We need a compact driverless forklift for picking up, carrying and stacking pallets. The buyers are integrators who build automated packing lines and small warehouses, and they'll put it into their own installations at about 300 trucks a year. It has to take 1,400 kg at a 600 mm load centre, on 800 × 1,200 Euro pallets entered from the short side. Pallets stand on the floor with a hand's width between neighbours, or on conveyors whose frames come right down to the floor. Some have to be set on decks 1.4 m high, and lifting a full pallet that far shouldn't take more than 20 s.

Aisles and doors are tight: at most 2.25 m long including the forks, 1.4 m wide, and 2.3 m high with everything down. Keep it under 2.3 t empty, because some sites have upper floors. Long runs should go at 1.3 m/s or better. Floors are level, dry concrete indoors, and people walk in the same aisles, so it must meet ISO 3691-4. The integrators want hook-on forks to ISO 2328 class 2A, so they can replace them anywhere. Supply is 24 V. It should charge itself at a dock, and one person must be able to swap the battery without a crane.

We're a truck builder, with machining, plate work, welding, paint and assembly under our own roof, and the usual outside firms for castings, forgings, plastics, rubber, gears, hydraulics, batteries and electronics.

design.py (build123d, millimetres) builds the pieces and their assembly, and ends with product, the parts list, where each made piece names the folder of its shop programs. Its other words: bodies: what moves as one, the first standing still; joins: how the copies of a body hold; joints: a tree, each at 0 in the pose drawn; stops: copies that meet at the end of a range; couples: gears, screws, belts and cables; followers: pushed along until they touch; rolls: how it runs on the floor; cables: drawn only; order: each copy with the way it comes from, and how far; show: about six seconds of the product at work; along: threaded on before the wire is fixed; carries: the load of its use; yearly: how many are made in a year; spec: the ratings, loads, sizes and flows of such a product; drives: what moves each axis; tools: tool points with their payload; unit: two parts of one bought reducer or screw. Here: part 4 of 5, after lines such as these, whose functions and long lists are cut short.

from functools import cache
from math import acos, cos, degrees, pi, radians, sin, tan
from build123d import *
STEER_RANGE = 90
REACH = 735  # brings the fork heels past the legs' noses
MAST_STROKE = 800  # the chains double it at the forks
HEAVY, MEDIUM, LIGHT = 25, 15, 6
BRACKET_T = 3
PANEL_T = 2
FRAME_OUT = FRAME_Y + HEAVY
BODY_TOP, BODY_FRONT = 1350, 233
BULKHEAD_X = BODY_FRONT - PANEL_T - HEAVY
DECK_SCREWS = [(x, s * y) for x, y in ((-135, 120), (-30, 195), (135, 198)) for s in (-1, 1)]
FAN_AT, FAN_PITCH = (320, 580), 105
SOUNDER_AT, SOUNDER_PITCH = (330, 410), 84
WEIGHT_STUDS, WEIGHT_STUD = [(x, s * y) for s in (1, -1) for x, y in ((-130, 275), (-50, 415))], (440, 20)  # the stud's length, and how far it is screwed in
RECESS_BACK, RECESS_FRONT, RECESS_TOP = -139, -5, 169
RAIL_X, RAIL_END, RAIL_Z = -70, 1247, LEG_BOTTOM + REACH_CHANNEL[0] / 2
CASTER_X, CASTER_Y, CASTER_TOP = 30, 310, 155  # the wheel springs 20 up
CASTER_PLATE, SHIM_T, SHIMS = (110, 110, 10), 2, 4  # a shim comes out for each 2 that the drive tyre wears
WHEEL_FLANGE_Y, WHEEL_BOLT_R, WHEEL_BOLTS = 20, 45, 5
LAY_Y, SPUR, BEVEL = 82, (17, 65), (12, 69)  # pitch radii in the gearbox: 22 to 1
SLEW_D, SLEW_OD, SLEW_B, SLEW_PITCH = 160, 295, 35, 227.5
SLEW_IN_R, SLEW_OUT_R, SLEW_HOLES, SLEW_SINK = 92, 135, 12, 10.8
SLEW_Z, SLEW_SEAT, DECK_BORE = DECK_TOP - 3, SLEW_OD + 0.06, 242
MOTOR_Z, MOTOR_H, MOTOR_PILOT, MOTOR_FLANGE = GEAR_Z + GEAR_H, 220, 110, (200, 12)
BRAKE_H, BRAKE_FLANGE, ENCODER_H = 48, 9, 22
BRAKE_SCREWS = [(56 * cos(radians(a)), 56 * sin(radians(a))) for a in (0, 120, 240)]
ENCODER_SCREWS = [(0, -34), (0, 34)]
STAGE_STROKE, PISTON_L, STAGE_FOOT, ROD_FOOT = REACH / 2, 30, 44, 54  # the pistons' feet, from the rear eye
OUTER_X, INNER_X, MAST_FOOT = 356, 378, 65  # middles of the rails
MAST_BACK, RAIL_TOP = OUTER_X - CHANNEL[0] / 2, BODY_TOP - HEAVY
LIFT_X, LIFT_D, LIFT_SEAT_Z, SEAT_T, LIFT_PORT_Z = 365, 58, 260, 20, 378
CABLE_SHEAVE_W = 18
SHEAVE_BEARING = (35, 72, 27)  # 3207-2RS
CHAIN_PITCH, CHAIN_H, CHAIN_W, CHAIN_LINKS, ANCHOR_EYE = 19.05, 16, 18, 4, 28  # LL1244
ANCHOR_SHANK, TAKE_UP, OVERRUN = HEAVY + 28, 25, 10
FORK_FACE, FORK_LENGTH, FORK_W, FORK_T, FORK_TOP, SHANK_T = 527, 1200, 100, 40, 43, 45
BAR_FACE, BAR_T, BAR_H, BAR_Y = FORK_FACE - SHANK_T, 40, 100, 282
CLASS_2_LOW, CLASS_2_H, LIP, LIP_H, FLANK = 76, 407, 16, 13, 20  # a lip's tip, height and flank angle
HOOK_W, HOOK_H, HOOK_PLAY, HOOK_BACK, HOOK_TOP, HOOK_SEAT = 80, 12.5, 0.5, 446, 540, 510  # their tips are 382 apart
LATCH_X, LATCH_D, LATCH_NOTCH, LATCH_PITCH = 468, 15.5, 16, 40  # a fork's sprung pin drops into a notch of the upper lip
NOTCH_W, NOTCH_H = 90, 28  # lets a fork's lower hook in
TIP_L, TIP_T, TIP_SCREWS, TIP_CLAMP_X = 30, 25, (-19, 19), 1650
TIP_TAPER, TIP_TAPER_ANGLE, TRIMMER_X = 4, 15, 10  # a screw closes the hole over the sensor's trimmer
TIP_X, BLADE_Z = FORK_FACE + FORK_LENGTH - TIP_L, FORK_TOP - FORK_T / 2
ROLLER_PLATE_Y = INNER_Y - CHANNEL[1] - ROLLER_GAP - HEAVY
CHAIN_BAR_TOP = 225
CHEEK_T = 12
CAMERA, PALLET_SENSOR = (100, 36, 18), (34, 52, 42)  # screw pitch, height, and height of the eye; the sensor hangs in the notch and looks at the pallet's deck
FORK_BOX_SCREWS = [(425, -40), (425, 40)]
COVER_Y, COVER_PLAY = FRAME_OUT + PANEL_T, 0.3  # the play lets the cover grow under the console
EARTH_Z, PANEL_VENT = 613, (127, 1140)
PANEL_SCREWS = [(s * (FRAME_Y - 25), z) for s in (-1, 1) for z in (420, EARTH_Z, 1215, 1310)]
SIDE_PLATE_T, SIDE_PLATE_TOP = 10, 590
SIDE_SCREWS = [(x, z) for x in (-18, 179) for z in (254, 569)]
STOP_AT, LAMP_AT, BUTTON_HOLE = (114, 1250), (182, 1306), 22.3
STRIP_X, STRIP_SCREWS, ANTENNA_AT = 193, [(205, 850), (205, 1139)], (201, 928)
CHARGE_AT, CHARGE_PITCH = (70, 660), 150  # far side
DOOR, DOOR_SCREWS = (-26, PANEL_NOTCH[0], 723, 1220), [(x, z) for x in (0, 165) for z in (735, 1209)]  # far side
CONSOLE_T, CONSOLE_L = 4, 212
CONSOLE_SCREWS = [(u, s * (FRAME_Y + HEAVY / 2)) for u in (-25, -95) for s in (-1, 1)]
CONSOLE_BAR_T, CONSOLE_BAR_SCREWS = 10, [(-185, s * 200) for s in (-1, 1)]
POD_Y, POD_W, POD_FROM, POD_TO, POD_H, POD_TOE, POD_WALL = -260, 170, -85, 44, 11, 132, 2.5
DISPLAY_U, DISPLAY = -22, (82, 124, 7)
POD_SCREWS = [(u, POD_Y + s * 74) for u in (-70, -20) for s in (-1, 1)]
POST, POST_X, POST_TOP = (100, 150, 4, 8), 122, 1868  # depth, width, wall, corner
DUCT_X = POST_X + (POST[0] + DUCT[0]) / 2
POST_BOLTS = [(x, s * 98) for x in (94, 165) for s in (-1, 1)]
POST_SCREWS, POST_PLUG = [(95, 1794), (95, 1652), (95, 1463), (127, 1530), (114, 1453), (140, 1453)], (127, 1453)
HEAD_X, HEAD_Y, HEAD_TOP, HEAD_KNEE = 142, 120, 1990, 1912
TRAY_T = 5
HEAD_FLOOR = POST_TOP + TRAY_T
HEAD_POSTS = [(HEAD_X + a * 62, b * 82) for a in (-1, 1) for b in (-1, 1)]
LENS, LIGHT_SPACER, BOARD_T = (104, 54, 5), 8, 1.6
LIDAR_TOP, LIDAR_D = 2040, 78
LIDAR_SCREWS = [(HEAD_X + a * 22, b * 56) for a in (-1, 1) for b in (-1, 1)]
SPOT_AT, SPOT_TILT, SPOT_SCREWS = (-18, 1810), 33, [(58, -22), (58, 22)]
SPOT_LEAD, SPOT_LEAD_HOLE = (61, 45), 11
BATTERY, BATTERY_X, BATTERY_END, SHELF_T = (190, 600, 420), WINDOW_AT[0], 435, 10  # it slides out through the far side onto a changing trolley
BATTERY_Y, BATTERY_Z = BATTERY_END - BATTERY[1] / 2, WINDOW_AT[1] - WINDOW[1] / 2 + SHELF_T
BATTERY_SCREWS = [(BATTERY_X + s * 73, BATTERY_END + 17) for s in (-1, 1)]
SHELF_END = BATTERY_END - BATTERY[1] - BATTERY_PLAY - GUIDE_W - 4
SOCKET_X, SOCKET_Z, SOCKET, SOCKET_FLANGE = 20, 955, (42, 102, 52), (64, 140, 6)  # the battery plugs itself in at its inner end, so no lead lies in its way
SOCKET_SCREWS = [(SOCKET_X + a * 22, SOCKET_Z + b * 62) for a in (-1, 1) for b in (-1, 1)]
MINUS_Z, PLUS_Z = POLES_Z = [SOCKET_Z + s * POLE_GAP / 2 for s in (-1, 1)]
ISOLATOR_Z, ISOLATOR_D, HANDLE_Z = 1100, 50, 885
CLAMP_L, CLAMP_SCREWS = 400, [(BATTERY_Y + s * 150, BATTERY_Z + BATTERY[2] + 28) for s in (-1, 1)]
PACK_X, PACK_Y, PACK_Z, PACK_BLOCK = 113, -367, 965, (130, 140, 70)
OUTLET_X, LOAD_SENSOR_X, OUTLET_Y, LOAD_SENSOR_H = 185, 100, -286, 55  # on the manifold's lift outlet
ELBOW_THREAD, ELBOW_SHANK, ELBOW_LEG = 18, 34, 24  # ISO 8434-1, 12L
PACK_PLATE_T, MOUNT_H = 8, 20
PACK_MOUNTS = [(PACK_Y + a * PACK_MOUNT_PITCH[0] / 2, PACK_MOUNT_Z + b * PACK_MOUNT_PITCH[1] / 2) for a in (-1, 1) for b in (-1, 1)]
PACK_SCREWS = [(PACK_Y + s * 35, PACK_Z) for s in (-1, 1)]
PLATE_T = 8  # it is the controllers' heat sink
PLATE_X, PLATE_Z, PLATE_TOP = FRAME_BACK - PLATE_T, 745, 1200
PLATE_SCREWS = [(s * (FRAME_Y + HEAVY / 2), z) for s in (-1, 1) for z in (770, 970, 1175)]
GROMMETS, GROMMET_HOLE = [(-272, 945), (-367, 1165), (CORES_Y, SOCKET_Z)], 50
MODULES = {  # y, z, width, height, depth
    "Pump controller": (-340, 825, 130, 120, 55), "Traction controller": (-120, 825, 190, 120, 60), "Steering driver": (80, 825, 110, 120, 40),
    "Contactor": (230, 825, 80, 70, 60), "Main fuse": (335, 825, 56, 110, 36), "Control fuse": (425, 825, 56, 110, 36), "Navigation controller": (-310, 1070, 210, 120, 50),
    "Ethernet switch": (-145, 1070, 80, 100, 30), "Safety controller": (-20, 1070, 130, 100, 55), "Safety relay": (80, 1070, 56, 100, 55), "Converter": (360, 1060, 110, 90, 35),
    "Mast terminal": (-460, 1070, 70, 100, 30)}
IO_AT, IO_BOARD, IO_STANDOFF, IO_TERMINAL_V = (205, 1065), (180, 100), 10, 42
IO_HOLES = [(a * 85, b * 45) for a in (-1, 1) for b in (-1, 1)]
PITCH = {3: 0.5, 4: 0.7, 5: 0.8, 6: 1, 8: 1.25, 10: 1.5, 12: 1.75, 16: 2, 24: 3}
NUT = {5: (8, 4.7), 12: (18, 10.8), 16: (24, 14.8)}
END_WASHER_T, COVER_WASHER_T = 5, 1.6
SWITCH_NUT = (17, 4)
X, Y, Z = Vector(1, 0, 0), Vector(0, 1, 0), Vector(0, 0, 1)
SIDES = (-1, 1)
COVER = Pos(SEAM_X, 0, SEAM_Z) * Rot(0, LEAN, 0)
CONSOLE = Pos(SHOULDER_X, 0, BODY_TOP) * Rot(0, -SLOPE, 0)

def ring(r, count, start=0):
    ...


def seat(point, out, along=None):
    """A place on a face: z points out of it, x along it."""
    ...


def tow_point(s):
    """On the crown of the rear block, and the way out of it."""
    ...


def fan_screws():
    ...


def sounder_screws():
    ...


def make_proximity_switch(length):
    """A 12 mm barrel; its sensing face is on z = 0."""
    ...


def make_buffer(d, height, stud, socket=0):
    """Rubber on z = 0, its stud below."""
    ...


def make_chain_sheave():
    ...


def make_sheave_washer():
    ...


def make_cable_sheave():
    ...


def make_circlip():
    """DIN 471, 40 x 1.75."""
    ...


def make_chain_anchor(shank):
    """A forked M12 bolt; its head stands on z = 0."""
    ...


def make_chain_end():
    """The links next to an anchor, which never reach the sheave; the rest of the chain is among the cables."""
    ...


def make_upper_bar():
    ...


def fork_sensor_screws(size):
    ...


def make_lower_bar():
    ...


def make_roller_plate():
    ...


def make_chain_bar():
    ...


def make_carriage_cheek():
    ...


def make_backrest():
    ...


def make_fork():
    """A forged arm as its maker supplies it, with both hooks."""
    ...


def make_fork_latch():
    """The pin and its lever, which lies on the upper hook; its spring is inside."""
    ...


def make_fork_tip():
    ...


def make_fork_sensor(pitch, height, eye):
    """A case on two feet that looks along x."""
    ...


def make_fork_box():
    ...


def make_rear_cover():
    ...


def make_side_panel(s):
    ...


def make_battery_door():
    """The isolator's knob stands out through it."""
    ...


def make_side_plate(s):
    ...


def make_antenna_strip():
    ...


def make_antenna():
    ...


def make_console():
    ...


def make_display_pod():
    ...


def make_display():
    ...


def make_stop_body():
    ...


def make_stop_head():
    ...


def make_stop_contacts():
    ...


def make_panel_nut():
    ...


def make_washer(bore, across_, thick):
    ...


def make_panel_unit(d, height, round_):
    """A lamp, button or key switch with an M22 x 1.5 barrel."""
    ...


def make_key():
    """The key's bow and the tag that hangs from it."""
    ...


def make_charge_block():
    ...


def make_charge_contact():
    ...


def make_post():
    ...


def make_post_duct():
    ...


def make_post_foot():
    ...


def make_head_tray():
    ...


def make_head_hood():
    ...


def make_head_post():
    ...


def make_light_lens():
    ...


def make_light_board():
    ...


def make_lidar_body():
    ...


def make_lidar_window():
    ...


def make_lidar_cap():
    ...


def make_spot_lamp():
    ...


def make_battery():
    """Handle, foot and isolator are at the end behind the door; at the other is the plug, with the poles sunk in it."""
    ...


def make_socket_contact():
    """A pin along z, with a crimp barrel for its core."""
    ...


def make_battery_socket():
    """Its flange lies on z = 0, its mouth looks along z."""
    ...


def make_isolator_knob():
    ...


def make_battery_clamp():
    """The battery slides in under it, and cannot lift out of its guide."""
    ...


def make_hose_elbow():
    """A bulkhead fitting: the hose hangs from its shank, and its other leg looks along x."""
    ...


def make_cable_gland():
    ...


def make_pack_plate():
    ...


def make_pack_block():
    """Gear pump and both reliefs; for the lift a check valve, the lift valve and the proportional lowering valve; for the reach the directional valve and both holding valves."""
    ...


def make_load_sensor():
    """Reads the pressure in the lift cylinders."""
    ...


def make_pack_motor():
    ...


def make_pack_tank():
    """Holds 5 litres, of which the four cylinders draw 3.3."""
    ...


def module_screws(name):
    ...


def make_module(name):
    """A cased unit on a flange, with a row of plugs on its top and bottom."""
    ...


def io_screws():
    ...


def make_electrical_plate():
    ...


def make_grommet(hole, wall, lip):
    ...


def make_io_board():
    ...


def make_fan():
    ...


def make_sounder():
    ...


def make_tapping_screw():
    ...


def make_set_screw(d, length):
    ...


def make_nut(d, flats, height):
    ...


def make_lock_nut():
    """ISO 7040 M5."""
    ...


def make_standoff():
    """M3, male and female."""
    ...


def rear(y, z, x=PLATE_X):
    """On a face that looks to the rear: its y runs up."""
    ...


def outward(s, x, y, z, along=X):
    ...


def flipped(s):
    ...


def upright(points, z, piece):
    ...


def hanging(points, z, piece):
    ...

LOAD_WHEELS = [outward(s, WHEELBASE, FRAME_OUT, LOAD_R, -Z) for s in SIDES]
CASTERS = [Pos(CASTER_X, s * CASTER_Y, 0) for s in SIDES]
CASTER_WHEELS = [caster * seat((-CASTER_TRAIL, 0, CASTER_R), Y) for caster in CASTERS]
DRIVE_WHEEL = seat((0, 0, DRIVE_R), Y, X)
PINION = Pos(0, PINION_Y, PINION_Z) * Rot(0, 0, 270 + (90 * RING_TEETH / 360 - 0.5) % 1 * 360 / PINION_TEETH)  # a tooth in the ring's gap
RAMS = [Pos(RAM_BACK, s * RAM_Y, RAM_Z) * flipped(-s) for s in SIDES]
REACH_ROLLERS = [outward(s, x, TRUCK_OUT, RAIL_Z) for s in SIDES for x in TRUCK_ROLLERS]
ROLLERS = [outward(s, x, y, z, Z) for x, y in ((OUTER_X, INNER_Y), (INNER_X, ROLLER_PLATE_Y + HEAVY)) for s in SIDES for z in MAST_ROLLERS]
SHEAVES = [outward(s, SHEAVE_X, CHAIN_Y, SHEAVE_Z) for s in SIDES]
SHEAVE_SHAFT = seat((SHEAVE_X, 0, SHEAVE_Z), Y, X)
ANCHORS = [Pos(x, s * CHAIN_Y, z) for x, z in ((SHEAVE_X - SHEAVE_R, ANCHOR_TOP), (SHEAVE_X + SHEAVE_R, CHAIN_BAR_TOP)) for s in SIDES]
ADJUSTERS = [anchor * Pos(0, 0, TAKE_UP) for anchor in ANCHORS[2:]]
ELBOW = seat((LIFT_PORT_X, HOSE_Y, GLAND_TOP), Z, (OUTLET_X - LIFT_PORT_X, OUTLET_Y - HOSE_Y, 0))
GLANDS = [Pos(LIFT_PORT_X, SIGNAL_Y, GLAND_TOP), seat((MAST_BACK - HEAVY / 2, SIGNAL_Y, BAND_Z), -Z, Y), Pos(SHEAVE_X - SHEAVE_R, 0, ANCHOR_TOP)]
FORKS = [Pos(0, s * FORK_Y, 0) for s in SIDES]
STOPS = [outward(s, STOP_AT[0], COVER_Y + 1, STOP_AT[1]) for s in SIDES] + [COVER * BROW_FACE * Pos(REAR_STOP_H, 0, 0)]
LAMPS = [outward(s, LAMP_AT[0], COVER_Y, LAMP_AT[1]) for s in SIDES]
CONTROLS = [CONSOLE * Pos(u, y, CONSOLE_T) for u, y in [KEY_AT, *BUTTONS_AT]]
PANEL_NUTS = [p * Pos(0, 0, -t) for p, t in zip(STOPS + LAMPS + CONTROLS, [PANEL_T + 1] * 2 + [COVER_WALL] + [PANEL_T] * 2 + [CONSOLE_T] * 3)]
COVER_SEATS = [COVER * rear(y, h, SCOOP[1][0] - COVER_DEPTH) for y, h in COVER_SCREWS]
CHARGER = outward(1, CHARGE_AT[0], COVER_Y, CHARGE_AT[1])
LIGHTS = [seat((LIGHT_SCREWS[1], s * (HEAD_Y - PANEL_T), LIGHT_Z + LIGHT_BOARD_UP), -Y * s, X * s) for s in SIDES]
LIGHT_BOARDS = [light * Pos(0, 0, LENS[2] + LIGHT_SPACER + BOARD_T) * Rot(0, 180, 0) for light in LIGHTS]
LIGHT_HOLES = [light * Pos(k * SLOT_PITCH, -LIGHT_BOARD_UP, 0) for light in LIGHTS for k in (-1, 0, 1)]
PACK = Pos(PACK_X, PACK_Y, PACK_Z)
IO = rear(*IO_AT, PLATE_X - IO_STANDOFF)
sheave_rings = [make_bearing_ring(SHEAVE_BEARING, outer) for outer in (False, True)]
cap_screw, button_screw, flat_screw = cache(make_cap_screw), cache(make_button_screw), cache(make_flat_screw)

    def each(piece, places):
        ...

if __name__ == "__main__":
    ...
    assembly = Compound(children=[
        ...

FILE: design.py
        *each(make_chain_sheave(), SHEAVES),  # Chain sheave
        *[sheave * Pos(0, 0, -SHEAVE_BEARING[2] / 2) * sheave_rings[0] for sheave in SHEAVES],  # Sheave bearing inner ring
        *[sheave * Pos(0, 0, -SHEAVE_BEARING[2] / 2) * sheave_rings[1] for sheave in SHEAVES],  # Sheave bearing outer ring
        *each(make_sheave_washer(), [sheave * Pos(0, 0, SHEAVE_BEARING[2] / 2) for sheave in SHEAVES]),  # Sheave washer
        SHEAVE_SHAFT * make_cable_sheave(),  # Cable sheave-1
        *each(make_circlip(), [SHEAVE_SHAFT * flipped(s) * Pos(0, 0, CABLE_SHEAVE_W / 2 + 0.35) for s in SIDES]),  # Circlip
        *each(make_chain_anchor(ANCHOR_SHANK), ANCHORS[:2]),  # Chain anchor
        *each(make_chain_anchor(ANCHOR_SHANK + TAKE_UP), ADJUSTERS),  # Chain adjuster
        *each(make_chain_end(), [anchor * Pos(0, 0, ANCHOR_EYE) for anchor in ANCHORS[:2] + ADJUSTERS]),  # Chain end
        *each(make_nut(12, *NUT[12]), [anchor * Pos(0, 0, -HEAVY - k * NUT[12][1]) for k in (1, 2) for anchor in ANCHORS] + ANCHORS[2:]),  # Anchor nut
        *each(make_cable_gland(), GLANDS),  # Cable gland

        make_upper_bar(),  # Upper bar-1
        make_lower_bar(),  # Lower bar-1
        *each(make_roller_plate(), [Pos(0, s * (ROLLER_PLATE_Y + HEAVY / 2), 0) for s in SIDES]),  # Roller plate
        make_chain_bar(),  # Chain bar-1
        *each(make_carriage_cheek(), [Pos(0, s * (BAR_Y + CHEEK_T / 2), 0) for s in SIDES]),  # Carriage cheek
        make_backrest(),  # Backrest-1
        *each(make_fork(), FORKS),  # Fork
        *each(make_fork_latch(), [fork * Pos(LATCH_X, 0, HOOK_SEAT) for fork in FORKS]),  # Fork latch
        *each(make_fork_tip(), [fork * Pos(TIP_X, 0, BLADE_Z) for fork in FORKS]),  # Fork tip
        *[fork * seat((TIP_X + TIP_L, y, BLADE_Z), X) * flat_screw(6, 40) for fork in FORKS for y in TIP_SCREWS],  # Tip screw
        *[fork * Pos(TIP_X + TRIMMER_X, 0, BLADE_Z + TIP_T / 2) * button_screw(4, 6) for fork in FORKS],  # Trimmer screw
        *each(make_proximity_switch(85), [fork * seat((TIP_X + TIP_L - 2, 0, BLADE_Z), -X) for fork in FORKS]),  # Tip sensor
        *each(make_set_screw(8, 40), [fork * seat((TIP_CLAMP_X, -46, BLADE_Z), -Y) for fork in FORKS]),  # Sensor set screw
        Pos(BAR_FACE - BAR_T / 2, 0, CLASS_2_LOW + BAR_H) * make_fork_sensor(*CAMERA),  # Pallet camera-1
        Pos(BAR_FACE - BAR_T / 2, 0, CLASS_2_LOW + NOTCH_H) * flipped(-1) * make_fork_sensor(*PALLET_SENSOR),  # Pallet sensor-1
        *upright(fork_sensor_screws(CAMERA), CLASS_2_LOW + BAR_H + 3, cap_screw(4, 10)),  # Fork sensor screw
        *hanging(fork_sensor_screws(PALLET_SENSOR), CLASS_2_LOW + NOTCH_H - 3, cap_screw(4, 10)),  # Fork sensor screw
        make_fork_box(),  # Fork junction box-1
        *upright(FORK_BOX_SCREWS, CHAIN_BAR_TOP + 3, cap_screw(4, 10)),  # Fork box screw

        make_pack_plate(),  # Pack plate-1
        PACK * make_pack_block(),  # Pack manifold-1
        PACK * Pos(0, 0, PACK_BLOCK[2] / 2) * make_pack_motor(),  # Pack motor-1
        PACK * Pos(0, 0, -PACK_BLOCK[2] / 2) * make_pack_tank(),  # Pack tank-1
        Pos(LOAD_SENSOR_X, OUTLET_Y, PACK_Z + 12) * make_load_sensor(),  # Load sensor-1
        ELBOW * make_hose_elbow(),  # Hose elbow-1
        ELBOW * Pos(0, 0, -SHELF_T - 6) * make_nut(ELBOW_THREAD, 24, 6),  # Elbow nut-1
        *[seat((BULKHEAD_X - MOUNT_H, y, z), X) * flat_screw(8, 20) for y, z in PACK_SCREWS],  # Pack screw
        *each(make_buffer(25, MOUNT_H, 8, 9), [rear(y, z, BULKHEAD_X) for y, z in PACK_MOUNTS]),  # Pack mount
        *[rear(y, z, BULKHEAD_X - MOUNT_H - PACK_PLATE_T) * cap_screw(8, 16) for y, z in PACK_MOUNTS],  # Mount screw
        outward(1, SOCKET_X, SHELF_END, SOCKET_Z) * make_battery_socket(),  # Battery socket-1
        *each(make_socket_contact(), [outward(1, SOCKET_X, SHELF_END, z) for z in POLES_Z]),  # Socket contact
        *[outward(1, x, SHELF_END + SOCKET_FLANGE[2], z) * button_screw(5, 16) for x, z in SOCKET_SCREWS],  # Socket screw
        make_battery(),  # Battery-1
        outward(1, BATTERY_X, COVER_Y + PANEL_T, ISOLATOR_Z) * make_isolator_knob(),  # Isolator knob-1
        *upright(BATTERY_SCREWS, BATTERY_Z + 6, cap_screw(8, 16)),  # Battery screw
        make_battery_clamp(),  # Battery clamp-1
        *[rear(y, z, BULKHEAD_X - BRACKET_T) * cap_screw(8, 16) for y, z in CLAMP_SCREWS],  # Battery clamp screw
        rear(*FAN_AT, BULKHEAD_X) * make_fan(),  # Fan-1
        *[rear(y, z, BULKHEAD_X - 25) * cap_screw(4, 35) for y, z in fan_screws()],  # Fan screw
        rear(*SOUNDER_AT, BULKHEAD_X) * make_sounder(),  # Sounder-1
        *[rear(y, z, BULKHEAD_X - 3) * cap_screw(4, 10) for y, z in sounder_screws()],  # Sounder screw
        make_electrical_plate(),  # Electrical plate-1
        *[rear(y, z) * button_screw(6, 16) for y, z in PLATE_SCREWS],  # Plate screw
        *each(make_grommet(GROMMET_HOLE, PLATE_T, 3), [rear(y, z) for y, z in GROMMETS]),  # Grommet
        rear(*MODULES["Pump controller"][:2]) * make_module("Pump controller"),  # Pump controller-1
        rear(*MODULES["Traction controller"][:2]) * make_module("Traction controller"),  # Traction controller-1
        rear(*MODULES["Steering driver"][:2]) * make_module("Steering driver"),  # Steering driver-1
        rear(*MODULES["Contactor"][:2]) * make_module("Contactor"),  # Contactor-1
        rear(*MODULES["Main fuse"][:2]) * make_module("Main fuse"),  # Main fuse-1
        rear(*MODULES["Control fuse"][:2]) * make_module("Control fuse"),  # Control fuse-1
        rear(*MODULES["Navigation controller"][:2]) * make_module("Navigation controller"),  # Navigation controller-1
        rear(*MODULES["Ethernet switch"][:2]) * make_module("Ethernet switch"),  # Ethernet switch-1
        rear(*MODULES["Safety controller"][:2]) * make_module("Safety controller"),  # Safety controller-1
        rear(*MODULES["Safety relay"][:2]) * make_module("Safety relay"),  # Safety relay-1
        rear(*MODULES["Converter"][:2]) * make_module("Converter"),  # Converter-1
        rear(*MODULES["Mast terminal"][:2]) * make_module("Mast terminal"),  # Mast terminal-1
        *[rear(y, z, PLATE_X - 4) * button_screw(5, 12) for name in MODULES for y, z in module_screws(name)],  # Module screw
        *each(make_standoff(), [rear(y, z) for y, z in io_screws()]),  # Standoff
        IO * make_io_board(),  # Valve board-1
        *[IO * Pos(x, y, BOARD_T) * button_screw(3, 6) for x, y in IO_HOLES],  # Board screw

        make_post_foot(),  # Post foot-1
        Pos(POST_X, 0, BODY_TOP + MEDIUM) * make_post(),  # Post-1
        Pos(DUCT_X, 0, BODY_TOP) * make_post_duct(),  # Post duct-1
        *upright(POST_BOLTS, BODY_TOP + MEDIUM, flat_screw(10, 30)),  # Post bolt
        *[outward(-1, x, POST[1] / 2, z) * button_screw(3, 6) for x, z in POST_SCREWS],  # Post screw
        outward(-1, POST_PLUG[0], POST[1] / 2, POST_PLUG[1]) * button_screw(8, 10),  # Post plug-1
        make_head_tray(),  # Head tray-1
        Pos(*SPOT_LEAD, HEAD_FLOOR) * make_grommet(SPOT_LEAD_HOLE, TRAY_T, 1),  # Head grommet-1
        make_head_hood(),  # Head hood-1

        *upright(HEAD_POSTS, HEAD_FLOOR, make_head_post()),  # Head post
        *hanging(HEAD_POSTS, POST_TOP, button_screw(6, 12)),  # Head screw
        *each(make_light_lens(), LIGHTS),  # Light lens
        *each(make_light_board(), LIGHT_BOARDS),  # Light board
        *each(make_washer(5.3, 8, LIGHT_SPACER), [hole * Pos(0, 0, LENS[2]) for hole in LIGHT_HOLES]),  # Light spacer
        *[hole * seat((0, 0, -PANEL_T), -Z) * button_screw(5, 25) for hole in LIGHT_HOLES],  # Light screw
        *each(make_lock_nut(), [hole * Pos(0, 0, LENS[2] + LIGHT_SPACER + BOARD_T) for hole in LIGHT_HOLES]),  # Light nut
        make_lidar_body(),  # Lidar body-1
        make_lidar_window(),  # Lidar window-1
        Pos(HEAD_X, 0, LIDAR_TOP) * make_lidar_cap(),  # Lidar cap-1
        *upright(LIDAR_SCREWS, HEAD_FLOOR + 5, button_screw(5, 10)),  # Lidar screw
        make_spot_lamp(),  # Spot lamp-1
        *hanging(SPOT_SCREWS, POST_TOP - 3, button_screw(5, 8)),  # Spot screw

        make_side_panel(-1),  # Near side panel-1
        make_side_panel(1),  # Far side panel-1
        *[seat((BODY_FRONT, y, z), X) * button_screw(6, 12) for y, z in PANEL_SCREWS if z != EARTH_Z],  # Panel screw
        *[seat((BODY_FRONT, y, z), X) * cap_screw(6, 12) for y, z in PANEL_SCREWS if z == EARTH_Z],  # Bonding screw
        make_battery_door(),  # Battery door-1
        *[outward(1, x, COVER_Y + PANEL_T, z) * button_screw(6, 16) for x, z in DOOR_SCREWS],  # Door screw
        make_side_plate(-1),  # Near side plate-1
        make_side_plate(1),  # Far side plate-1
        *[outward(s, x, COVER_Y + SIDE_PLATE_T, z) * flat_screw(10, 30) for s in SIDES for x, z in SIDE_SCREWS],  # Side plate screw
        *each(make_antenna_strip(), [Pos(0, s * (FRAME_OUT + BRACKET_T / 2), 0) for s in SIDES]),  # Antenna strip
        *[outward(s, x, FRAME_OUT + BRACKET_T, z) * button_screw(5, 12) for s in SIDES for x, z in STRIP_SCREWS],  # Strip screw
        *each(make_antenna(), [Pos(ANTENNA_AT[0], s * (FRAME_OUT + BRACKET_T + 4), ANTENNA_AT[1]) for s in SIDES]),  # Antenna
        CHARGER * make_charge_block(),  # Charge block-1
        *each(make_charge_contact(), [CHARGER * Pos(0, s * 19, 12) for s in SIDES]),  # Charge contact
        *[CHARGER * Pos(s * CHARGE_PITCH / 2, 0, 12) * button_screw(6, 25) for s in SIDES],  # Charge screw
        COVER * make_rear_cover(),  # Rear cover-1
        *each(make_washer(6.4, 18, COVER_WASHER_T), COVER_SEATS),  # Cover washer
        *[place * Pos(0, 0, COVER_WASHER_T) * button_screw(6, 12) for place in COVER_SEATS],  # Cover screw
        CONSOLE * make_console(),  # Console-1
        *[CONSOLE * screw for screw in upright(CONSOLE_SCREWS + CONSOLE_BAR_SCREWS, CONSOLE_T, button_screw(6, 16))],  # Console screw
        CONSOLE * make_display_pod(),  # Display pod-1
        CONSOLE * Pos(DISPLAY_U, POD_Y, CONSOLE_T + POD_H) * make_display(),  # Display-1
        *[CONSOLE * screw for screw in hanging(POD_SCREWS, 0, make_tapping_screw())],  # Pod screw
        *each(make_stop_body(), STOPS),  # Stop button body
        *each(make_stop_head(), STOPS),  # Stop button head
        *each(make_stop_contacts(), STOPS),  # Stop button contacts
        *each(make_washer(BUTTON_HOLE, 56, 1), [stop * Pos(0, 0, -1) for stop in STOPS[:2]]),  # Stop collar
        *each(make_panel_unit(52, 12, 9), LAMPS),  # Side lamp
        CONTROLS[0] * make_panel_unit(29, 10, 2),  # Key switch-1
        CONTROLS[0] * Pos(0, 0, 10) * make_key(),  # Key-1
        *each(make_panel_unit(29, 7, 2), CONTROLS[1:]),  # Push button
        *each(make_panel_nut(), PANEL_NUTS),  # Panel nut
    ])


# ======== The product

BLACK, GREY, ZINC = "#1c1c1c paint", "#8c8f92 paint", "zinc steel"
S235, S355, DC01 = "mild steel S235", "structural steel S355", "steel DC01"


def made(material, finish, *names):
    return {name: {"folder": name.lower().replace(" ", "_"), "material": material, "finish": finish} for name in names}


def unit(bought, **parts):
    """The parts of one bought unit: finish, material, grams and, if it has any, threads."""
    return {name.replace("_", " "): {"bought": bought, "finish": finish, "material": material, "grams": grams, **({"threads": threads[0]} if threads else {})}
            for name, (finish, material, grams, *threads) in parts.items()}


def screws(finish, **sizes):
    return {name.replace("_", " "): {"bought": size, "finish": finish} for name, size in sizes.items()}


def tapped(d, points, way, depth, pitch=0, male=False):
    return [{"male": male, "d": d, "pitch": pitch or PITCH[d], "from": list(p), "to": list(Vector(p) + way * depth)} for p in points]


def barrel(d, pitch, low, high):
    return tapped(d, [(0, 0, low)], Z, high - low, pitch, True)


def n(name, first=1, last=0):
    """Copies by their numbers."""
    return [f"{name}-{k}" for k in range(first, (last or first) + 1)]


def one(*names):
    return [f"{name}-1" for name in names]


def two(*names):
    return [f"{name}-{k}" for name in names for k in (1, 2)]


def join(how, first, *others):
    return [[first, other, how] for other in others]


def put(copies, way, travel=60):
    return {"put": [copies] if isinstance(copies, str) else copies, "from": list(way), "travel": travel}


def bring(copies, *moves):
    return {"put": [copies] if isinstance(copies, str) else copies, "path": [list(move) for move in moves]}


def start(*copies):
    return {"put": list(copies)}


def group(name, *steps):
    return {"group": name, "steps": list(steps)}


def both(steps):
    """Steps or joins for the near side, then for the far side."""
    return [step for k, s, hand in ((1, -1, "Near"), (2, 1, "Far")) for step in steps(k, Y * s, hand)]


def hinge(name, parent, place, **more):
    return {"name": name, "type": "hinge", "on": parent, "moves": name, "at": list(place.position), "axis": list(Plane(place).z_dir), **more}


def roller_steps(first, k, out, kind="Roller"):
    numbers = (first + 2 * k - 2, first + 2 * k - 1)
    return [put([f"{kind} hub-{i}", f"{kind}-{i}"], out, 40) for i in numbers]


def anchor_nut_steps(first):
    return [put(n("Anchor nut", k, k + 1), -Z, 40) for k in (first, first + 4)]


def stubs(first, k, kind="Roller"):
    return n(f"{kind} stub", first + 2 * k - 2, first + 2 * k - 1)


PIECES = {
    **made(S355, BLACK, "Side frame", "Drive deck", "Mast tie", "Reach rail", "Stub axle", "Truck side", "Lifting block", "Truck wall", "Mast ledge", "Cylinder lug", "Cylinder spacer", "Reach roller stub",
           "Roller stub", "Near outer rail", "Far outer rail", "Mast foot",
           "Anchor plate", "Cylinder seat", "Near inner rail", "Far inner rail", "Inner tie", "Crosshead", "Upper bar", "Lower bar", "Roller plate", "Chain bar", "Sheave hanger"),
    **made(S235, BLACK, "Skid plate", "Slot plate", "Rear block", "Floor plate", "Deck bearer", "Bulkhead", "Top plate", "Battery shelf", "Battery guide", "Socket plate", "Gland plate", "Gear guard", "Guard post", "Console bar", "Cover bracket", "Caster plate",
           "Counterweight", "Jack pad", "Rail cover", "Near leg shell", "Far leg shell", "Leg rib", "Wheel hood", "Hood post", "Hood cover", "Bumper plate", "Near scanner bracket", "Far scanner bracket", "Rail stop", "Clamp bar", "Cylinder band", "Band rib",
           "Crosshead skirt", "Carriage cheek", "Backrest", "Fork tip", "Post foot", "Post", "Post duct", "Head tray", "Head post", "Near side plate", "Far side plate", "Console"),
    **made(DC01, BLACK, "Near side panel", "Far side panel", "Battery door", "Head hood"),
    **made(S235, GREY, "Wheel cap", "Antenna strip"),
    **made(S235, ZINC, "Wheel spacer", "Steering cam", "Guard lid", "Steering post", "Steering plate", "Sheave washer", "Pack plate", "Battery clamp", "Caster shim"),
    **made("aluminium 6061-T6", "aluminium", "Electrical plate"),
    **made("steel C45", "#f2dc3c paint", "Load hub"),
    **made("steel C45", "blackened steel", "Drive rim", "Chain sheave"),
    **made("case-hardening steel 16MnCr5", "blackened steel", "Steering pinion"),
    **made("alloy steel 42CrMo4", "blackened steel", "Ring gear", "Sheave shaft"),
    **made("acetal (POM)", "white plastic", "Cable sheave"),
    **made("ABS", "#787d81 plastic", "Rear cover"),
    **made("ABS", "#303030 plastic", "Display pod"),
    **made("acrylic", "#19e89a plastic", "Light lens"),
    **made("FR4", "green plastic", "Valve board", "Light board"),
    **unit("forged fork arm ISO 2328 class 2A, 100 x 40 x 1200, 830 kg at 600, heat-treated and proof-tested to ISO 2330 with its hooks and sprung latch pin, bored for a tip sensor",
           Fork_latch=(ZINC, "steel", 90), Fork=(BLACK, "steel", 55600, tapped(6, [(TIP_X, y, BLADE_Z) for y in TIP_SCREWS], -X, 13) + tapped(8, [(TIP_CLAMP_X, -FORK_W / 2, BLADE_Z)], Y, 44))),
    **unit("press-on polyurethane tyre 210 x 80 x 150, 1,800 kg", Load_tyre=("#f2dc3c plastic", "polyurethane on a steel band", 2600)),
    **unit("press-on polyurethane drive tyre 230 x 82 x 170, siped, 1,950 kg", Drive_tyre=("#2a251c rubber", "polyurethane on a steel band", 3170)),
    **unit("ball bearing 6209-2RS, 45 x 85 x 19", Wheel_bearing_inner_ring=("ground steel", "bearing steel", 150), Wheel_bearing_outer_ring=("ground steel", "bearing steel", 270)),
    **unit("double-row ball bearing 3207-2RS, 35 x 72 x 27", Sheave_bearing_inner_ring=("ground steel", "bearing steel", 150), Sheave_bearing_outer_ring=("ground steel", "bearing steel", 290)),
    **unit("self-locking bearing nut KM9, M45 x 1.5", Wheel_nut=(ZINC, "steel", 120, tapped(45, [(0, 0, 0)], Z, 10, 1.5))),
    **unit("sprung swivel castor 110 x 40, polyurethane, 400 kg, spring of 30 N/mm set to 400 N, travel 20 up and 8 down", Caster_top=(ZINC, "steel", 900), Caster_fork=(BLACK, "steel", 1100), Caster_core=(BLACK, "cast iron", 800), Caster_tyre=("#7a6536 plastic", "polyurethane", 300)),
    **unit("safety contact edge 24 mm, with 8k2 end resistor", Safety_edge=("#2b2b2b rubber", "rubber EPDM", 450)),
    **unit("laser scanner 270 degrees, 24 V 3 W, Ethernet and two safe outputs", Scanner_body=("#d4d6d8 paint", "aluminium", 200, tapped(4, [(s * 18, 0, RECESS_TOP - 1 - BRACKET_T) for s in SIDES], -Z, 8)),
           Scanner_window=("#202428 plastic", "PC", 30)),
    **unit("sealed crossed roller bearing 160 x 295 x 35, static 173 kN", Slewing_outer_ring=("ground steel", "bearing steel", 6546), Slewing_inner_ring=("ground steel", "bearing steel", 4854)),
    **unit("spur and bevel wheel gearbox 22:1, 450 N m, oil filled", Gearbox_case=("#3a3d40 paint", "ductile iron", 21000, tapped(10, [(x, y, SLEW_Z) for x, y in ring(SLEW_IN_R, SLEW_HOLES)], -Z, 23)),
           Gearbox_input=("ground steel", "steel", 600), Gearbox_lay_shaft=("ground steel", "steel", 2400),
           Gearbox_output=("ground steel", "steel", 4000, tapped(12, [(x, y, WHEEL_FLANGE_Y) for x, y in ring(WHEEL_BOLT_R, WHEEL_BOLTS)], Z, 20))),
    **unit("AC traction motor 24 V 1.6 kW, 5.6 N m at 2750 rpm, 20 N m peak", Traction_motor_case=("#9a9da0 paint", "aluminium", 4200, tapped(6, [(x, y, MOTOR_H) for x, y in BRAKE_SCREWS], -Z, 15)),
           Traction_motor_stator=("copper", "copper and steel", 9000), Traction_motor_rotor=("ground steel", "steel", 6000)),
    **unit("spring-applied brake 16 N m with steel flange and latching hand release, 24 V 30 W, bore 19, 128 x 57", Brake_body=(ZINC, "steel", 2350, tapped(4, [(x, y, BRAKE_H) for x, y in ENCODER_SCREWS], -Z, 10)),
           Brake_disc=("black linings", "steel", 255), Brake_flange=("ground steel", "steel", 810), Brake_lever=("#b02020 paint", "steel", 190)),
    **unit("bearingless magnetic safety encoder, two separate outputs, 1024 lines, 5 V", Traction_encoder=("black plastic", "PA6", 90)),
    **unit("steering servo 24 V 400 W, multi-turn absolute safety encoder with a second output, planetary reducer 50:1", Steering_motor=("#2c2e30 paint", "steel and aluminium", 5200),
           Steering_motor_shaft=("ground steel", "steel", 400, tapped(8, [(0, 0, 1)], Z, 19))),
    **unit("heavy washer 8.4 x 30 x 5", Pinion_washer=(ZINC, "steel", 25)),
    **unit("heavy washer 10.5 x 30 x 5", Seat_washer=("blackened steel", "steel", 24)),
    **unit("stud DIN 976 M16 x 440, 8.8", Counterweight_stud=(ZINC, "steel", 580, barrel(16, 2, 0, WEIGHT_STUD[0]))),
    **unit("large washer ISO 7093, 6.4 x 18 x 1.6", Cover_washer=(ZINC, "steel", 3)),
    **unit("countersunk socket screw ISO 10642 M16 x 60, 10.9", Mast_bolt=("blackened steel", "steel", 100, barrel(16, 2, -60, -9))),
    **unit("inductive proximity switch M12 x 45, 24 V", Steering_switch=("nickel", "brass", 25, barrel(12, 1, 0, 39))),
    **unit("inductive safety switch M12 x 45, 24 V", Reach_switch=("nickel", "brass", 25, barrel(12, 1, 0, 39))),
    **unit("inductive proximity switch M12 x 55, 24 V", Top_switch=("nickel", "brass", 30, barrel(12, 1, 0, 49))),
    **unit("angled sensor plug M12", Switch_plug=("black plastic", "PUR", 5, tapped(12, [(0, 0, -12)], Z, 6.5, 1))),
    **unit("set screw M8 x 40 with a nylon tip", Sensor_set_screw=("blackened steel", "steel", 11, barrel(8, 1.25, -39, 0))),
    **unit("sensor lock nut M12 x 1, 17 x 4", Switch_nut=("nickel", "brass", 4, tapped(12, [(0, 0, 0)], Z, SWITCH_NUT[1], 1))),
    **unit("photoelectric sensor, smooth barrel 12 x 85, 24 V", Tip_sensor=("nickel", "brass", 40)),
    **unit("telescopic hydraulic cylinder, two stages 40/32 and 25/18, stroke 735, double acting, 16 mm spherical eyes, both ports piped to a block, 180 bar",
           Reach_barrel=(BLACK, "steel", 4000), Reach_stage=("chrome", "steel", 1550), Reach_rod=("chrome", "steel", 1200)),
    **unit("hydraulic lift cylinder 45/35 x 800, single acting, 200 bar, hose-burst valve in its foot", Lift_barrel=(BLACK, "steel", 10500, tapped(10, [(0, 0, -18)], Z, 22)), Lift_rod=("chrome", "steel", 7300, tapped(12, [(0, 0, RAIL_TOP - LIFT_SEAT_Z)], -Z, 25))),
    **unit("lowering speed limiter in a block, G3/8, 10 l/min", Lowering_limiter=(BLACK, "steel", 750)),
    **unit("bulkhead elbow ISO 8434-1 12L, M18 x 1.5", Hose_elbow=(ZINC, "steel", 130, barrel(ELBOW_THREAD, 1.5, -ELBOW_SHANK, -2))),
    **unit("bulkhead lock nut M18 x 1.5, 24 x 6", Elbow_nut=(ZINC, "steel", 12, tapped(ELBOW_THREAD, [(0, 0, 0)], Z, 6, 1.5))),
    **unit("combined mast roller bearing 40 x 89.4 x 30 with eccentric side roller set by 1 mm each way, sealed, 20 kN", Roller_hub=("ground steel", "bearing steel", 420), Roller=("ground steel", "bearing steel", 750)),
    **unit("combined mast roller bearing 55 x 107.4 x 30 with eccentric side roller set by 1 mm each way, sealed, 24 kN", Reach_roller_hub=("ground steel", "bearing steel", 630), Reach_roller=("ground steel", "bearing steel", 990)),
    **unit("rubber buffer 25 x 10, M6 stud", Buffer=("black rubber", "rubber", 15, barrel(6, 1, -10, 0))),
    **unit("rubber mount 25 x 20, M8 stud and socket", Pack_mount=("black rubber", "rubber", 35, barrel(8, 1.25, -10, 0) + tapped(8, [(0, 0, MOUNT_H)], -Z, 9))),
    **unit("draw-wire encoder 1 m, two channels, CANopen Safety, 24 V", Reach_draw_wire=("#3a3d40 paint", "aluminium", 450)),
    **unit("flat draw-wire encoder 1.25 m, two channels, CANopen Safety, 24 V", Lift_draw_wire=("black plastic", "PA6", 110)),
    **unit("CANopen Safety input module, 4 ports, 24 V, with bus, supply and Ethernet looped through", Mast_junction_box=("black plastic", "PA6", 80)),
    **unit("CANopen Safety input module, 4 two-channel ports and a camera port with Ethernet, 24 V", Fork_junction_box=("black plastic", "PA6", 160)),
    **unit("shaft circlip DIN 471 40 x 1.75", Circlip=("blackened steel", "spring steel", 6)),
    **unit("leaf chain LL1244, pitch 19.05, 58 kN, with M12 anchors", Chain_anchor=("blackened steel", "steel", 110, barrel(12, 1.75, -ANCHOR_SHANK, -15)),
           Chain_adjuster=("blackened steel", "steel", 130, barrel(12, 1.75, -ANCHOR_SHANK - TAKE_UP, -3)), Chain_end=("#55585a paint", "steel", 110)),
    **unit("3D time-of-flight camera, 24 V 6 W, Ethernet", Pallet_camera=("#3a3d40 paint", "aluminium", 350)),
    **unit("ultrasonic safety sensor PL d, two channels, 10 to 250 mm, 24 V", Pallet_sensor=("black plastic", "PBT", 70)),
    **unit("hydraulic power unit 24 V 3 kW, 9.5 l/min at 12 MPa and 13 at 3, relief 14 MPa and 6.5 for reaching out, with motor, lift, reach and holding valves, "
           "proportional lowering valve 0.3 to 10 l/min with hand override, and 5 l tank",
           Pack_manifold=("aluminium", "aluminium", 6000, tapped(8, [(PACK_BLOCK[0] / 2, y - PACK_Y, 0) for y, _ in PACK_SCREWS], -X, 16) + tapped(14, [(LOAD_SENSOR_X - PACK_X, OUTLET_Y - PACK_Y, 12)], -Z, 12, 1.5)),
           Pack_motor=(BLACK, "steel", 12500), Pack_tank=("#e8e6dc plastic", "HDPE", 5200)),
    **unit("safety pressure sensor 0 to 25 MPa, two channels, M14 x 1.5, 24 V", Load_sensor=("stainless steel", "stainless steel", 70, barrel(14, 1.5, -10, 0))),
    **unit("lithium iron phosphate battery 25.6 V 230 Ah, 300 A and 500 A peak, with BMS, thermistors, fused and switched charge port, drawer plug and lockable isolator",
           Battery=("#2f4f7f paint", "steel case", 95000), Isolator_knob=("#b02020 plastic", "PA6", 25)),
    **unit("drawer socket, floating by 2 mm, touch-proof: two 350 A poles, two 100 A charge poles and data pins that break first", Battery_socket=("black plastic", "PA6", 380), Socket_contact=("copper", "copper", 70)),
    **unit("fan 120 x 25 with guard, 24 V 4 W", Fan=("black plastic", "PBT", 160)),
    **unit("warning sounder 24 V 3 W", Sounder=("black plastic", "ABS", 110)),
    **unit("rubber grommet for a 50 mm hole", Grommet=("black rubber", "rubber", 6)),
    **unit("cable gland M16 x 1.5, grips 5 to 10 mm", Cable_gland=("black plastic", "PA6", 6, barrel(16, 1.5, -10, 0))),
    **unit("rubber grommet for an 11 mm hole", Head_grommet=("black rubber", "rubber", 1)),
    **unit("rubber blanking plug for a 14 mm hole", Leg_plug=("#8c8f92 rubber", "rubber", 3)),
    **unit("DC pump motor controller 24 V 200 A, CAN, two-channel enable", Pump_controller=("aluminium", "aluminium", 900)),
    **unit("AC traction controller 24 V 250 A, CAN, safe torque off", Traction_controller=("aluminium", "aluminium", 1600)),
    **unit("servo driver 24 V 50 A peak, 40 A input fuse, CAN, safe torque off", Steering_driver=("#2c2e30 paint", "aluminium", 500)),
    **unit("main contactor 400 A with mirror contact and precharge module, coil 24 V 12 W", Contactor=("black plastic", "PA6", 700)),
    **unit("fuse 355 A in a covered holder", Main_fuse=("#b02020 plastic", "PA6", 200)),
    **unit("fuse 20 A in a covered holder with a minus terminal", Control_fuse=("black plastic", "PA6", 120)),
    **unit("navigation controller 24 V 30 W, WLAN, CAN, Ethernet", Navigation_controller=("#2c2e30 paint", "aluminium", 1400)),
    **unit("Ethernet switch, 8 ports, 24 V 4 W", Ethernet_switch=("#50565c paint", "aluminium", 250)),
    **unit("safety controller PL e, two channels, with safe speed and direction monitoring, and encoder, analogue and CANopen Safety inputs, 24 V 6 W", Safety_controller=("#e6c800 plastic", "PC", 450)),
    **unit("safety relay PL e, two force-guided relays in series on each of two 6 A paths, feedback contact, 24 V 2 W", Safety_relay=("#e6c800 plastic", "PC", 250)),
    **unit("terminal module that parts a hybrid cable into 24 V, CAN and Ethernet, fused 2 A", Mast_terminal=("grey plastic", "PA6", 150)),
    **unit("DC/DC converter 18-36 V to 24 V 15 A, isolated, with remote on and off", Converter=("aluminium", "aluminium", 500)),
    **unit("hexagon standoff M3 x 10, male and female", Standoff=("brass", "brass", 2, barrel(3, 0.5, -6, 0) + tapped(3, [(0, 0, IO_STANDOFF)], -Z, 7))),
    **unit("nylon spacer 5.3 x 8 x 8", Light_spacer=("white plastic", "PA6", 0.3)),
    **unit("navigation lidar 360 degrees, 24 V 10 W, Ethernet", Lidar_body=("#3a3d40 paint", "aluminium", 900), Lidar_window=("#e8261c plastic", "acrylic", 60), Lidar_cap=("#3a3d40 paint", "aluminium", 60)),
    **unit("LED floor warning spot 24 V 10 W on a swivel bracket", Spot_lamp=(BLACK, "aluminium", 380)),
    **unit("flat WLAN antenna, self-adhesive", Antenna=("#202020 plastic", "ABS", 30)),
    **unit("charging connector for a docking station, 100 A, two poles", Charge_block=("black plastic", "PA6", 220), Charge_contact=("copper", "copper", 65)),
    **unit("touch display 5 inch, 24 V 4 W", Display=("#10161c plastic", "glass", 140)),
    **unit("emergency stop button 22 mm, 37 mm head, twist release, 2 NC", Stop_button_body=("black plastic", "PA6", 14, barrel(22, 1.5, -13, -0.5)), Stop_button_head=("#e8261c plastic", "PA6", 14),
           Stop_button_contacts=("grey plastic", "PA6", 28)),
    **unit("yellow collar for a 22 mm stop button, 56 across", Stop_collar=("#e6c000 plastic", "PC", 3)),
    **unit("LED dome lamp 52 mm, green, 24 V 1 W, M22 barrel", Side_lamp=("#5cf0a0 plastic", "PC", 40, barrel(22, 1.5, -14, -0.5))),
    **unit("key switch 22 mm, 24 V", Key_switch=("chrome", "zinc", 55, barrel(22, 1.5, -14, -0.5)), Key=("#8c8f92 plastic", "brass and PA6", 14)),
    **unit("push button 22 mm, 1 NO, 24 V", Push_button=("stainless steel", "stainless steel", 35, barrel(22, 1.5, -14, -0.5))),
    **unit("panel nut M22 x 1.5", Panel_nut=("grey plastic", "PA6", 4, tapped(22, [(0, 0, -6)], Z, 6, 1.5))),
    # All screws in steel and aluminium go in with medium thread locker.
    **screws("blackened steel", Wheel_cap_screw="ISO10642 M5x12", Hood_screw="ISO7380 M6x12", Bumper_screw="ISO10642 M10x35", Scanner_screw="ISO7380 M4x8", Slewing_screw="ISO4762 M10x40",
             Deck_screw="ISO4762 M12x45", Wheel_bolt="ISO4762 M12x30", Ring_gear_screw="ISO4762 M10x70", Cam_screw="ISO4762 M10x25", Steering_post_screw="ISO4762 M10x100", Cylinder_screw="ISO4762 M16x55", Pivot_screw="ISO4762 M16x40",
             Rail_stop_screw="ISO10642 M8x25", Seat_screw="ISO4762 M10x25", Rod_screw="ISO10642 M12x45", Band_screw="ISO7380 M8x16", Valve_screw="ISO4762 M6x45", Hanger_screw="ISO10642 M12x45",
             Anchor_nut="ISO4032 M12", Trimmer_screw="ISO7380 M4x6", Tip_screw="ISO10642 M6x40", Post_bolt="ISO10642 M10x30", Strip_screw="ISO7380 M5x12",
             Console_screw="ISO7380 M6x16", Spot_screw="ISO7380 M5x8", Door_screw="ISO7380 M6x16", Counterweight_nut="ISO4032 M16", Eye_plug="ISO4026 M24x25"),
    **screws(ZINC, Caster_screw="ISO7380 M8x25", Scanner_bracket_screw="ISO7380 M6x16", Motor_screw="ISO4762 M8x30", Brake_screw="ISO4762 M6x70", Encoder_screw="ISO4762 M4x10", Pinion_screw="ISO4762 M8x20",
             Steering_motor_screw="ISO4762 M6x20", Lid_screw="ISO7380 M6x12", Draw_wire_screw="ISO4762 M6x20", Mast_box_screw="ISO4762 M4x25", Fork_sensor_screw="ISO4762 M4x10", Fork_box_screw="ISO4762 M4x10",
             Pack_screw="ISO10642 M8x20", Mount_screw="ISO4762 M8x16", Battery_screw="ISO4762 M8x16", Battery_clamp_screw="ISO4762 M8x16", Fan_screw="ISO4762 M4x35", Sounder_screw="ISO4762 M4x10",
             Plate_screw="ISO7380 M6x16", Module_screw="ISO7380 M5x12", Board_screw="ISO7380 M3x6", Post_screw="ISO7380 M3x6", Post_plug="ISO7380 M8x10", Head_screw="ISO7380 M6x12",
             Light_screw="ISO7380 M5x25", Light_nut="ISO7040 M5", Lidar_screw="ISO7380 M5x10", Panel_screw="ISO7380 M6x12", Bonding_screw="ISO4762 M6x12", Side_plate_screw="ISO10642 M10x30", Charge_screw="ISO7380 M6x25",
             Cover_screw="ISO7380 M6x12", Pod_screw="TAPPING 3.9x13", Top_screw="ISO7380 M4x8", Skid_screw="ISO4762 M5x10", Grease_screw="ISO7380 M5x10", Socket_screw="ISO7380 M5x16"),
}

BODIES = {
    "frame": [],
    "steering": one("Slewing inner ring", "Gearbox case", "Ring gear", "Traction motor case", "Traction motor stator", "Brake flange", "Brake body", "Brake lever", "Traction encoder", "Steering cam", "Cam screw")
    + n("Ring gear screw", 1, SLEW_HOLES) + n("Motor screw", 1, 4) + n("Brake screw", 1, 3) + two("Encoder screw"),
    "traction": one("Gearbox output", "Drive rim", "Drive tyre") + n("Wheel bolt", 1, WHEEL_BOLTS),
    "lay shaft": one("Gearbox lay shaft"),
    "traction rotor": one("Gearbox input", "Traction motor rotor", "Brake disc"),
    "steering pinion": one("Steering motor shaft", "Steering pinion", "Pinion washer", "Pinion screw"),
    "reach": one("Truck wall", "Mast ledge", "Near outer rail", "Far outer rail", "Mast foot", "Anchor plate", "Clamp bar", "Lowering limiter", "Mast junction box", "Lift draw wire", "Top switch", "Switch plug")
    + two("Truck side", "Reach rod", "Cylinder spacer", "Cylinder screw", "Mast tie", "Cylinder seat", "Lift barrel", "Seat washer", "Seat screw", "Cylinder band", "Band rib", "Grease screw", "Valve screw", "Chain anchor", "Chain end", "Anchor nut")
    + n("Anchor nut", 5, 6) + n("Cable gland", 2, 3) + n("Switch nut", 5) + n("Reach roller stub", 1, 4) + n("Reach roller hub", 1, 4) + n("Mast bolt", 1, 8) + n("Band screw", 1, 4) + n("Mast box screw", 1, 4),
    "lift": one("Near inner rail", "Far inner rail", "Crosshead", "Crosshead skirt", "Sheave shaft") + n("Roller stub", 1, 4) + n("Roller hub", 1, 4) + n("Hanger screw", 1, 4)
    + two("Inner tie", "Lift rod", "Rod screw", "Sheave hanger", "Sheave bearing inner ring", "Sheave washer", "Circlip"),
    "forks": one("Upper bar", "Lower bar", "Chain bar", "Backrest", "Pallet camera", "Pallet sensor", "Fork junction box") + n("Roller stub", 5, 8) + n("Roller hub", 5, 8)
    + two("Roller plate", "Carriage cheek", "Fork", "Fork latch", "Fork tip", "Trimmer screw", "Tip sensor", "Sensor set screw", "Fork box screw")
    + n("Tip screw", 1, 4) + n("Fork sensor screw", 1, 4) + two("Chain adjuster") + n("Chain end", 3, 4) + n("Anchor nut", 3, 4) + n("Anchor nut", 7, 10),
    "cable sheave": one("Cable sheave"),
    **{f"reach stage {k}": [f"Reach stage-{k}"] for k in (1, 2)},
    **{f"load wheel {k}": [f"Load hub-{k}", f"Load tyre-{k}", f"Wheel cap-{k}", *n("Wheel bearing outer ring", 2 * k - 1, 2 * k), *n("Wheel cap screw", 3 * k - 2, 3 * k)] for k in (1, 2)},
    **{f"caster {k}": [f"Caster fork-{k}"] for k in (1, 2)},
    **{f"caster wheel {k}": [f"Caster core-{k}", f"Caster tyre-{k}"] for k in (1, 2)},
    **{f"sheave {k}": [f"Chain sheave-{k}", f"Sheave bearing outer ring-{k}"] for k in (1, 2)},
    **{f"reach roller {k}": [f"Reach roller-{k}"] for k in range(1, 5)},
    **{f"roller {k}": [f"Roller-{k}"] for k in range(1, 9)},
}

JOINS = [  # the welds are MAG fillets
    *join("weld", "Slot plate-1", "Skid plate-1", "Rear block-1"),
    *join("weld", "Rear block-1", "Floor plate-1", *two("Caster plate", "Cylinder lug")),
    *join("weld", "Deck bearer-1", "Floor plate-1"),
    *join("weld", "Bulkhead-1", "Floor plate-1", "Deck bearer-1", "Top plate-1", "Battery shelf-1", "Socket plate-1", "Gland plate-1", *two("Lifting block")),
    *join("weld", "Top plate-1", *two("Lifting block")),
    *join("weld", "Drive deck-1", *two("Cover bracket", "Gear guard"), "Guard post-1"),
    *join("weld", "Battery shelf-1", "Side frame-2", "Battery guide-1", "Socket plate-1"),
    *both(lambda k, out, hand: [
        *join("weld", f"Side frame-{k}", *one("Rear block", "Floor plate", "Deck bearer", "Bulkhead", "Top plate", "Console bar", f"{hand} leg shell"),
              f"Cylinder lug-{k}", f"Rail cover-{k}", f"Reach rail-{k}", f"Leg rib-{k}", f"Leg rib-{k + 2}", f"Jack pad-{k}", f"Wheel hood-{k}", f"Stub axle-{k}", *n("Hood post", 3 * k - 2, 3 * k)),
        *join("weld", f"{hand} leg shell-1", f"Wheel hood-{k}", f"Jack pad-{k}"),
        *join("press", f"Load hub-{k}", f"Load tyre-{k}", *n("Wheel bearing outer ring", 2 * k - 1, 2 * k)),
        *join("weld", f"Truck side-{k}", "Truck wall-1", f"Cylinder spacer-{k}", *stubs(1, k, "Reach roller")),
        *join("weld", f"{hand} outer rail-1", "Mast foot-1", "Clamp bar-1", "Anchor plate-1", *two("Mast tie"), f"Cylinder seat-{k}"),
        *join("weld", f"{hand} inner rail-1", "Crosshead-1", *two("Inner tie"), *stubs(1, k)),
        *join("weld", f"Roller plate-{k}", "Upper bar-1", "Lower bar-1", "Chain bar-1", *stubs(5, k)),
        *join("weld", f"Carriage cheek-{k}", "Upper bar-1", "Backrest-1"),
        *join("weld", f"Cylinder band-{k}", f"Band rib-{k}"),
        *join("press", f"Chain sheave-{k}", f"Sheave bearing outer ring-{k}"),
        *join("glue", f"Antenna strip-{k}", f"Antenna-{k}")]),
    *join("weld", "Truck wall-1", "Mast ledge-1"),
    *join("weld", "Mast tie-2", "Anchor plate-1"),
    *join("weld", "Crosshead-1", "Crosshead skirt-1"),
    *join("weld", "Post-1", "Post foot-1", "Post duct-1", "Head tray-1"),
    *join("weld", "Head hood-1", *n("Head post", 1, 4)),
    *[[f"{kind} stub-{k}", f"{kind} hub-{k}", "press"] for kind, count in (("Reach roller", 4), ("Roller", 8)) for k in range(1, count + 1)],
    *join("press", "Drive rim-1", "Drive tyre-1"),
    *join("glue", "Bumper plate-1", "Safety edge-1"),
    *join("glue", "Display pod-1", "Display-1"),
]

JOINTS = [
    hinge("steering", "frame", Pos(0, 0, SLEW_Z + SLEW_B / 2), range=[-STEER_RANGE, STEER_RANGE]),
    hinge("steering pinion", "frame", PINION * Pos(0, 0, 50)),
    hinge("traction", "steering", DRIVE_WHEEL),
    hinge("lay shaft", "steering", Pos(0, LAY_Y, 230)),
    hinge("traction rotor", "steering", Pos(0, 0, MOTOR_Z)),
    {"name": "reach", "type": "slide", "on": "frame", "moves": "reach", "at": [OUTER_X, 0, RAIL_Z], "axis": [1, 0, 0], "range": [0, REACH]},
    *[{"name": f"reach stage {k}", "type": "slide", "on": "frame", "moves": f"reach stage {k}", "at": list(ram.position), "axis": [1, 0, 0], "range": [0, STAGE_STROKE]} for k, ram in enumerate(RAMS, 1)],
    {"name": "lift", "type": "slide", "on": "reach", "moves": "lift", "at": [OUTER_X, 0, 300], "axis": [0, 0, 1], "range": [0, MAST_STROKE]},
    {"name": "forks", "type": "slide", "on": "lift", "moves": "forks", "at": [INNER_X, 0, 300], "axis": [0, 0, 1], "range": [0, MAST_STROKE]},
    hinge("cable sheave", "lift", SHEAVE_SHAFT),
    *[joint for k in (0, 1) for joint in (
        {**hinge(f"load wheel {k + 1}", "frame", LOAD_WHEELS[k] * Pos(0, 0, 40)), "axis": [0, 1, 0]}, hinge(f"caster {k + 1}", "frame", CASTERS[k] * Pos(0, 0, CASTER_TOP - 15)),
        hinge(f"caster wheel {k + 1}", f"caster {k + 1}", CASTER_WHEELS[k]), hinge(f"sheave {k + 1}", "lift", SHEAVES[k]))],
    *[hinge(f"reach roller {k + 1}", "reach", place * Pos(0, 0, 21)) for k, place in enumerate(REACH_ROLLERS)],
    *[hinge(f"roller {k + 1}", ("lift", "forks")[k // 4], place * Pos(0, 0, 21)) for k, place in enumerate(ROLLERS)],
]

BACK, SLOPE_OUT, COVER_OUT, BROW_OUT = X * -450, Plane(CONSOLE).z_dir, -Plane(COVER).x_dir, Plane(STOPS[2]).z_dir

ORDER = [  # weldments are drilled and coated before anything is screwed to them; chains, hoses and cables go in with their ends
    start("Skid plate-1"), put("Slot plate-1", Z), put("Rear block-1", Z), put(two("Side frame"), Z, 250),
    put(two("Cylinder lug"), Z, 80), *both(lambda k, out, hand: [put(f"Stub axle-{k}", out), put(f"Reach rail-{k}", -out)]), put(two("Caster plate"), X),
    put("Floor plate-1", -X, 500), put("Deck bearer-1", -X, 500),
    put("Bulkhead-1", Z, 1100), group("battery shelf", start("Battery shelf-1"), put("Battery guide-1", Z)), bring("@battery shelf", Y * -40, BACK), put(one("Socket plate", "Gland plate"), -X, 300),
    put("Top plate-1", Z), put(two("Lifting block"), Z), put("Console bar-1", -X, 150),
    *both(lambda k, out, hand: [put(f"Rail cover-{k}", -out), put(n("Hood post", 3 * k - 2, 3 * k), out), put(f"Wheel hood-{k}", out, 110),
                                put([f"Leg rib-{k}", f"Leg rib-{k + 2}"], out), put(f"{hand} leg shell-1", out, 110), put(f"Jack pad-{k}", out, 110), put(f"Skid screw-{k}", out, 20)]),
    put(two("Top screw"), Z, 20), put(two("Eye plug"), Z, 30), *[put(f"Eye plug-{k}", tow_point(s)[1], 30) for k, s in enumerate(SIDES, 3)],
    *both(lambda k, out, hand: [
        group(f"load wheel {k}", start(f"Load hub-{k}"), put(f"Load tyre-{k}", out, 90), put([f"Wheel bearing {r} ring-{2 * k - 1}" for r in ("inner", "outer")], -out, 30), put(f"Wheel spacer-{k}", out, 70),
              put([f"Wheel bearing {r} ring-{2 * k}" for r in ("inner", "outer")], out, 50)),
        put(f"@load wheel {k}", out, 110), put(f"Wheel nut-{k}", out, 30), put(f"Wheel cap-{k}", out, 20), put(n("Wheel cap screw", 3 * k - 2, 3 * k), out, 20),
        put(f"Hood cover-{k}", out, 20), put(n("Hood screw", 3 * k - 2, 3 * k), out, 20),
        group(f"caster {k}", start(*[f"Caster {part}-{k}" for part in ("top", "fork", "core", "tyre")]), *[put(shim, Z, 20) for shim in n("Caster shim", SHIMS * (k - 1) + 1, SHIMS * k)]),
        put(f"@caster {k}", -Z, 180), put(n("Caster screw", 4 * k - 3, 4 * k), -Z, 30)]),

    group("deck", start("Drive deck-1"), put(two("Cover bracket", "Gear guard") + one("Guard post"), Z)), put("@deck", -X, 450), bring(n("Deck screw", 1, len(DECK_SCREWS)), Z * 120, BACK),
    put(one("Slewing outer ring", "Slewing inner ring"), Z, 100), put(n("Slewing screw", 1, SLEW_HOLES), Z, 110),
    group("wheel drive", start(*one("Gearbox case", "Gearbox input", "Gearbox lay shaft", "Gearbox output")),
          group("drive wheel", start("Drive rim-1"), put("Drive tyre-1", -Y, 90)), put("@drive wheel", -Y), put(n("Wheel bolt", 1, WHEEL_BOLTS), -Y)),
    put("@wheel drive", -Z, 350), put("Ring gear-1", Z), put(n("Ring gear screw", 1, SLEW_HOLES), Z, 90),
    bring(n("Steering post", 1, 4), Z * 150, BACK), group("steering plate", start("Steering plate-1"), put(two("Steering switch"), Z), put(two("Switch nut"), Z)),
    put("@steering plate", Z), put(n("Steering post screw", 1, 4), Z, 110),

    group("traction motor", start(*one("Traction motor case", "Traction motor stator", "Traction motor rotor")), put(one("Brake flange", "Brake body", "Brake lever", "Brake disc"), Z, 80), put(n("Brake screw", 1, 3), Z, 80),
          put("Traction encoder-1", Z, 30), put(two("Encoder screw"), Z, 20)),
    bring("@traction motor", Z * 72, BACK), bring(n("Motor screw", 1, 4), Z * 320, BACK),
    put("Steering cam-1", Z), put("Cam screw-1", Z),
    group("steering drive", start(*one("Steering motor", "Steering motor shaft")), put("Steering pinion-1", -Z), put("Pinion washer-1", -Z), put("Pinion screw-1", -Z)),
    bring("@steering drive", Z * 75, BACK + Y * 100), bring(n("Steering motor screw", 1, 4), Z * 300, BACK),
    bring("Guard lid-1", Y * -130, Z * 20, BACK), bring(n("Lid screw", 1, 3), Z * 310, BACK),
    bring("Reach draw wire-1", Z * 335, BACK), bring(two("Draw wire screw"), Z * 345, BACK), put(two("Reach switch"), -X, 50), put(n("Switch nut", 3, 4), -X, 30),

    group("reach carriage", start("Truck wall-1"), put("Mast ledge-1", X),
          *both(lambda k, out, hand: [put(f"Truck side-{k}", out), put(stubs(1, k, "Reach roller"), out, 20), put(f"Cylinder spacer-{k}", out)]),
          *both(lambda k, out, hand: [*roller_steps(1, k, out, "Reach roller"), put([f"Reach {part}-{k}" for part in ("barrel", "stage", "rod")], out, 100), put(f"Cylinder screw-{k}", out, 70)])),
    group("outer mast", start("Mast foot-1"), put(one("Near outer rail", "Far outer rail"), X), put(two("Mast tie"), -X, 90), put("Anchor plate-1", Z, 230), put("Clamp bar-1", -X),
          *both(lambda k, out, hand: [put(f"Cylinder seat-{k}", out)]), *both(lambda k, out, hand: [put(f"Grease screw-{k}", out, 20)]),
          *both(lambda k, out, hand: [put([f"Lift barrel-{k}", f"Lift rod-{k}"], Z, 25), put(f"Seat washer-{k}", -Z), put(f"Seat screw-{k}", -Z),
                                      group(f"band {k}", start(f"Cylinder band-{k}"), put(f"Band rib-{k}", out)), put(f"@band {k}", X, 110), put(n("Band screw", 2 * k - 1, 2 * k), out, 20)]),
          put("Lowering limiter-1", -Z), put(two("Valve screw"), -Z), put(one("Mast junction box", "Lift draw wire"), -X), put(n("Mast box screw", 1, 4), -X, 30),
          *[put([f"Chain anchor-{k}", f"Chain end-{k}"], Z, 55) for k in (1, 2)], *anchor_nut_steps(1), put("Cable gland-2", -Z, 20), put("Cable gland-3", Z, 20)),
    group("fork carriage", start("Chain bar-1"), put("Roller plate-1", -Y), put("Roller plate-2", Y), put(one("Upper bar", "Lower bar"), X), put("Carriage cheek-1", -Y), put("Carriage cheek-2", Y),
          put("Backrest-1", X), *both(lambda k, out, hand: [put(stubs(5, k), out, 20)]), *both(lambda k, out, hand: roller_steps(5, k, out)),
          put("Fork junction box-1", Z), put(two("Fork box screw"), Z, 20), put("Pallet camera-1", Z), put(two("Fork sensor screw"), Z, 20),
          *both(lambda k, out, hand: [group(f"adjuster {k}", start(f"Chain adjuster-{k}", f"Chain end-{k + 2}"), put(f"Anchor nut-{k + 8}", -Z, 70)), put(f"@adjuster {k}", Z, 55)]), *anchor_nut_steps(3)),
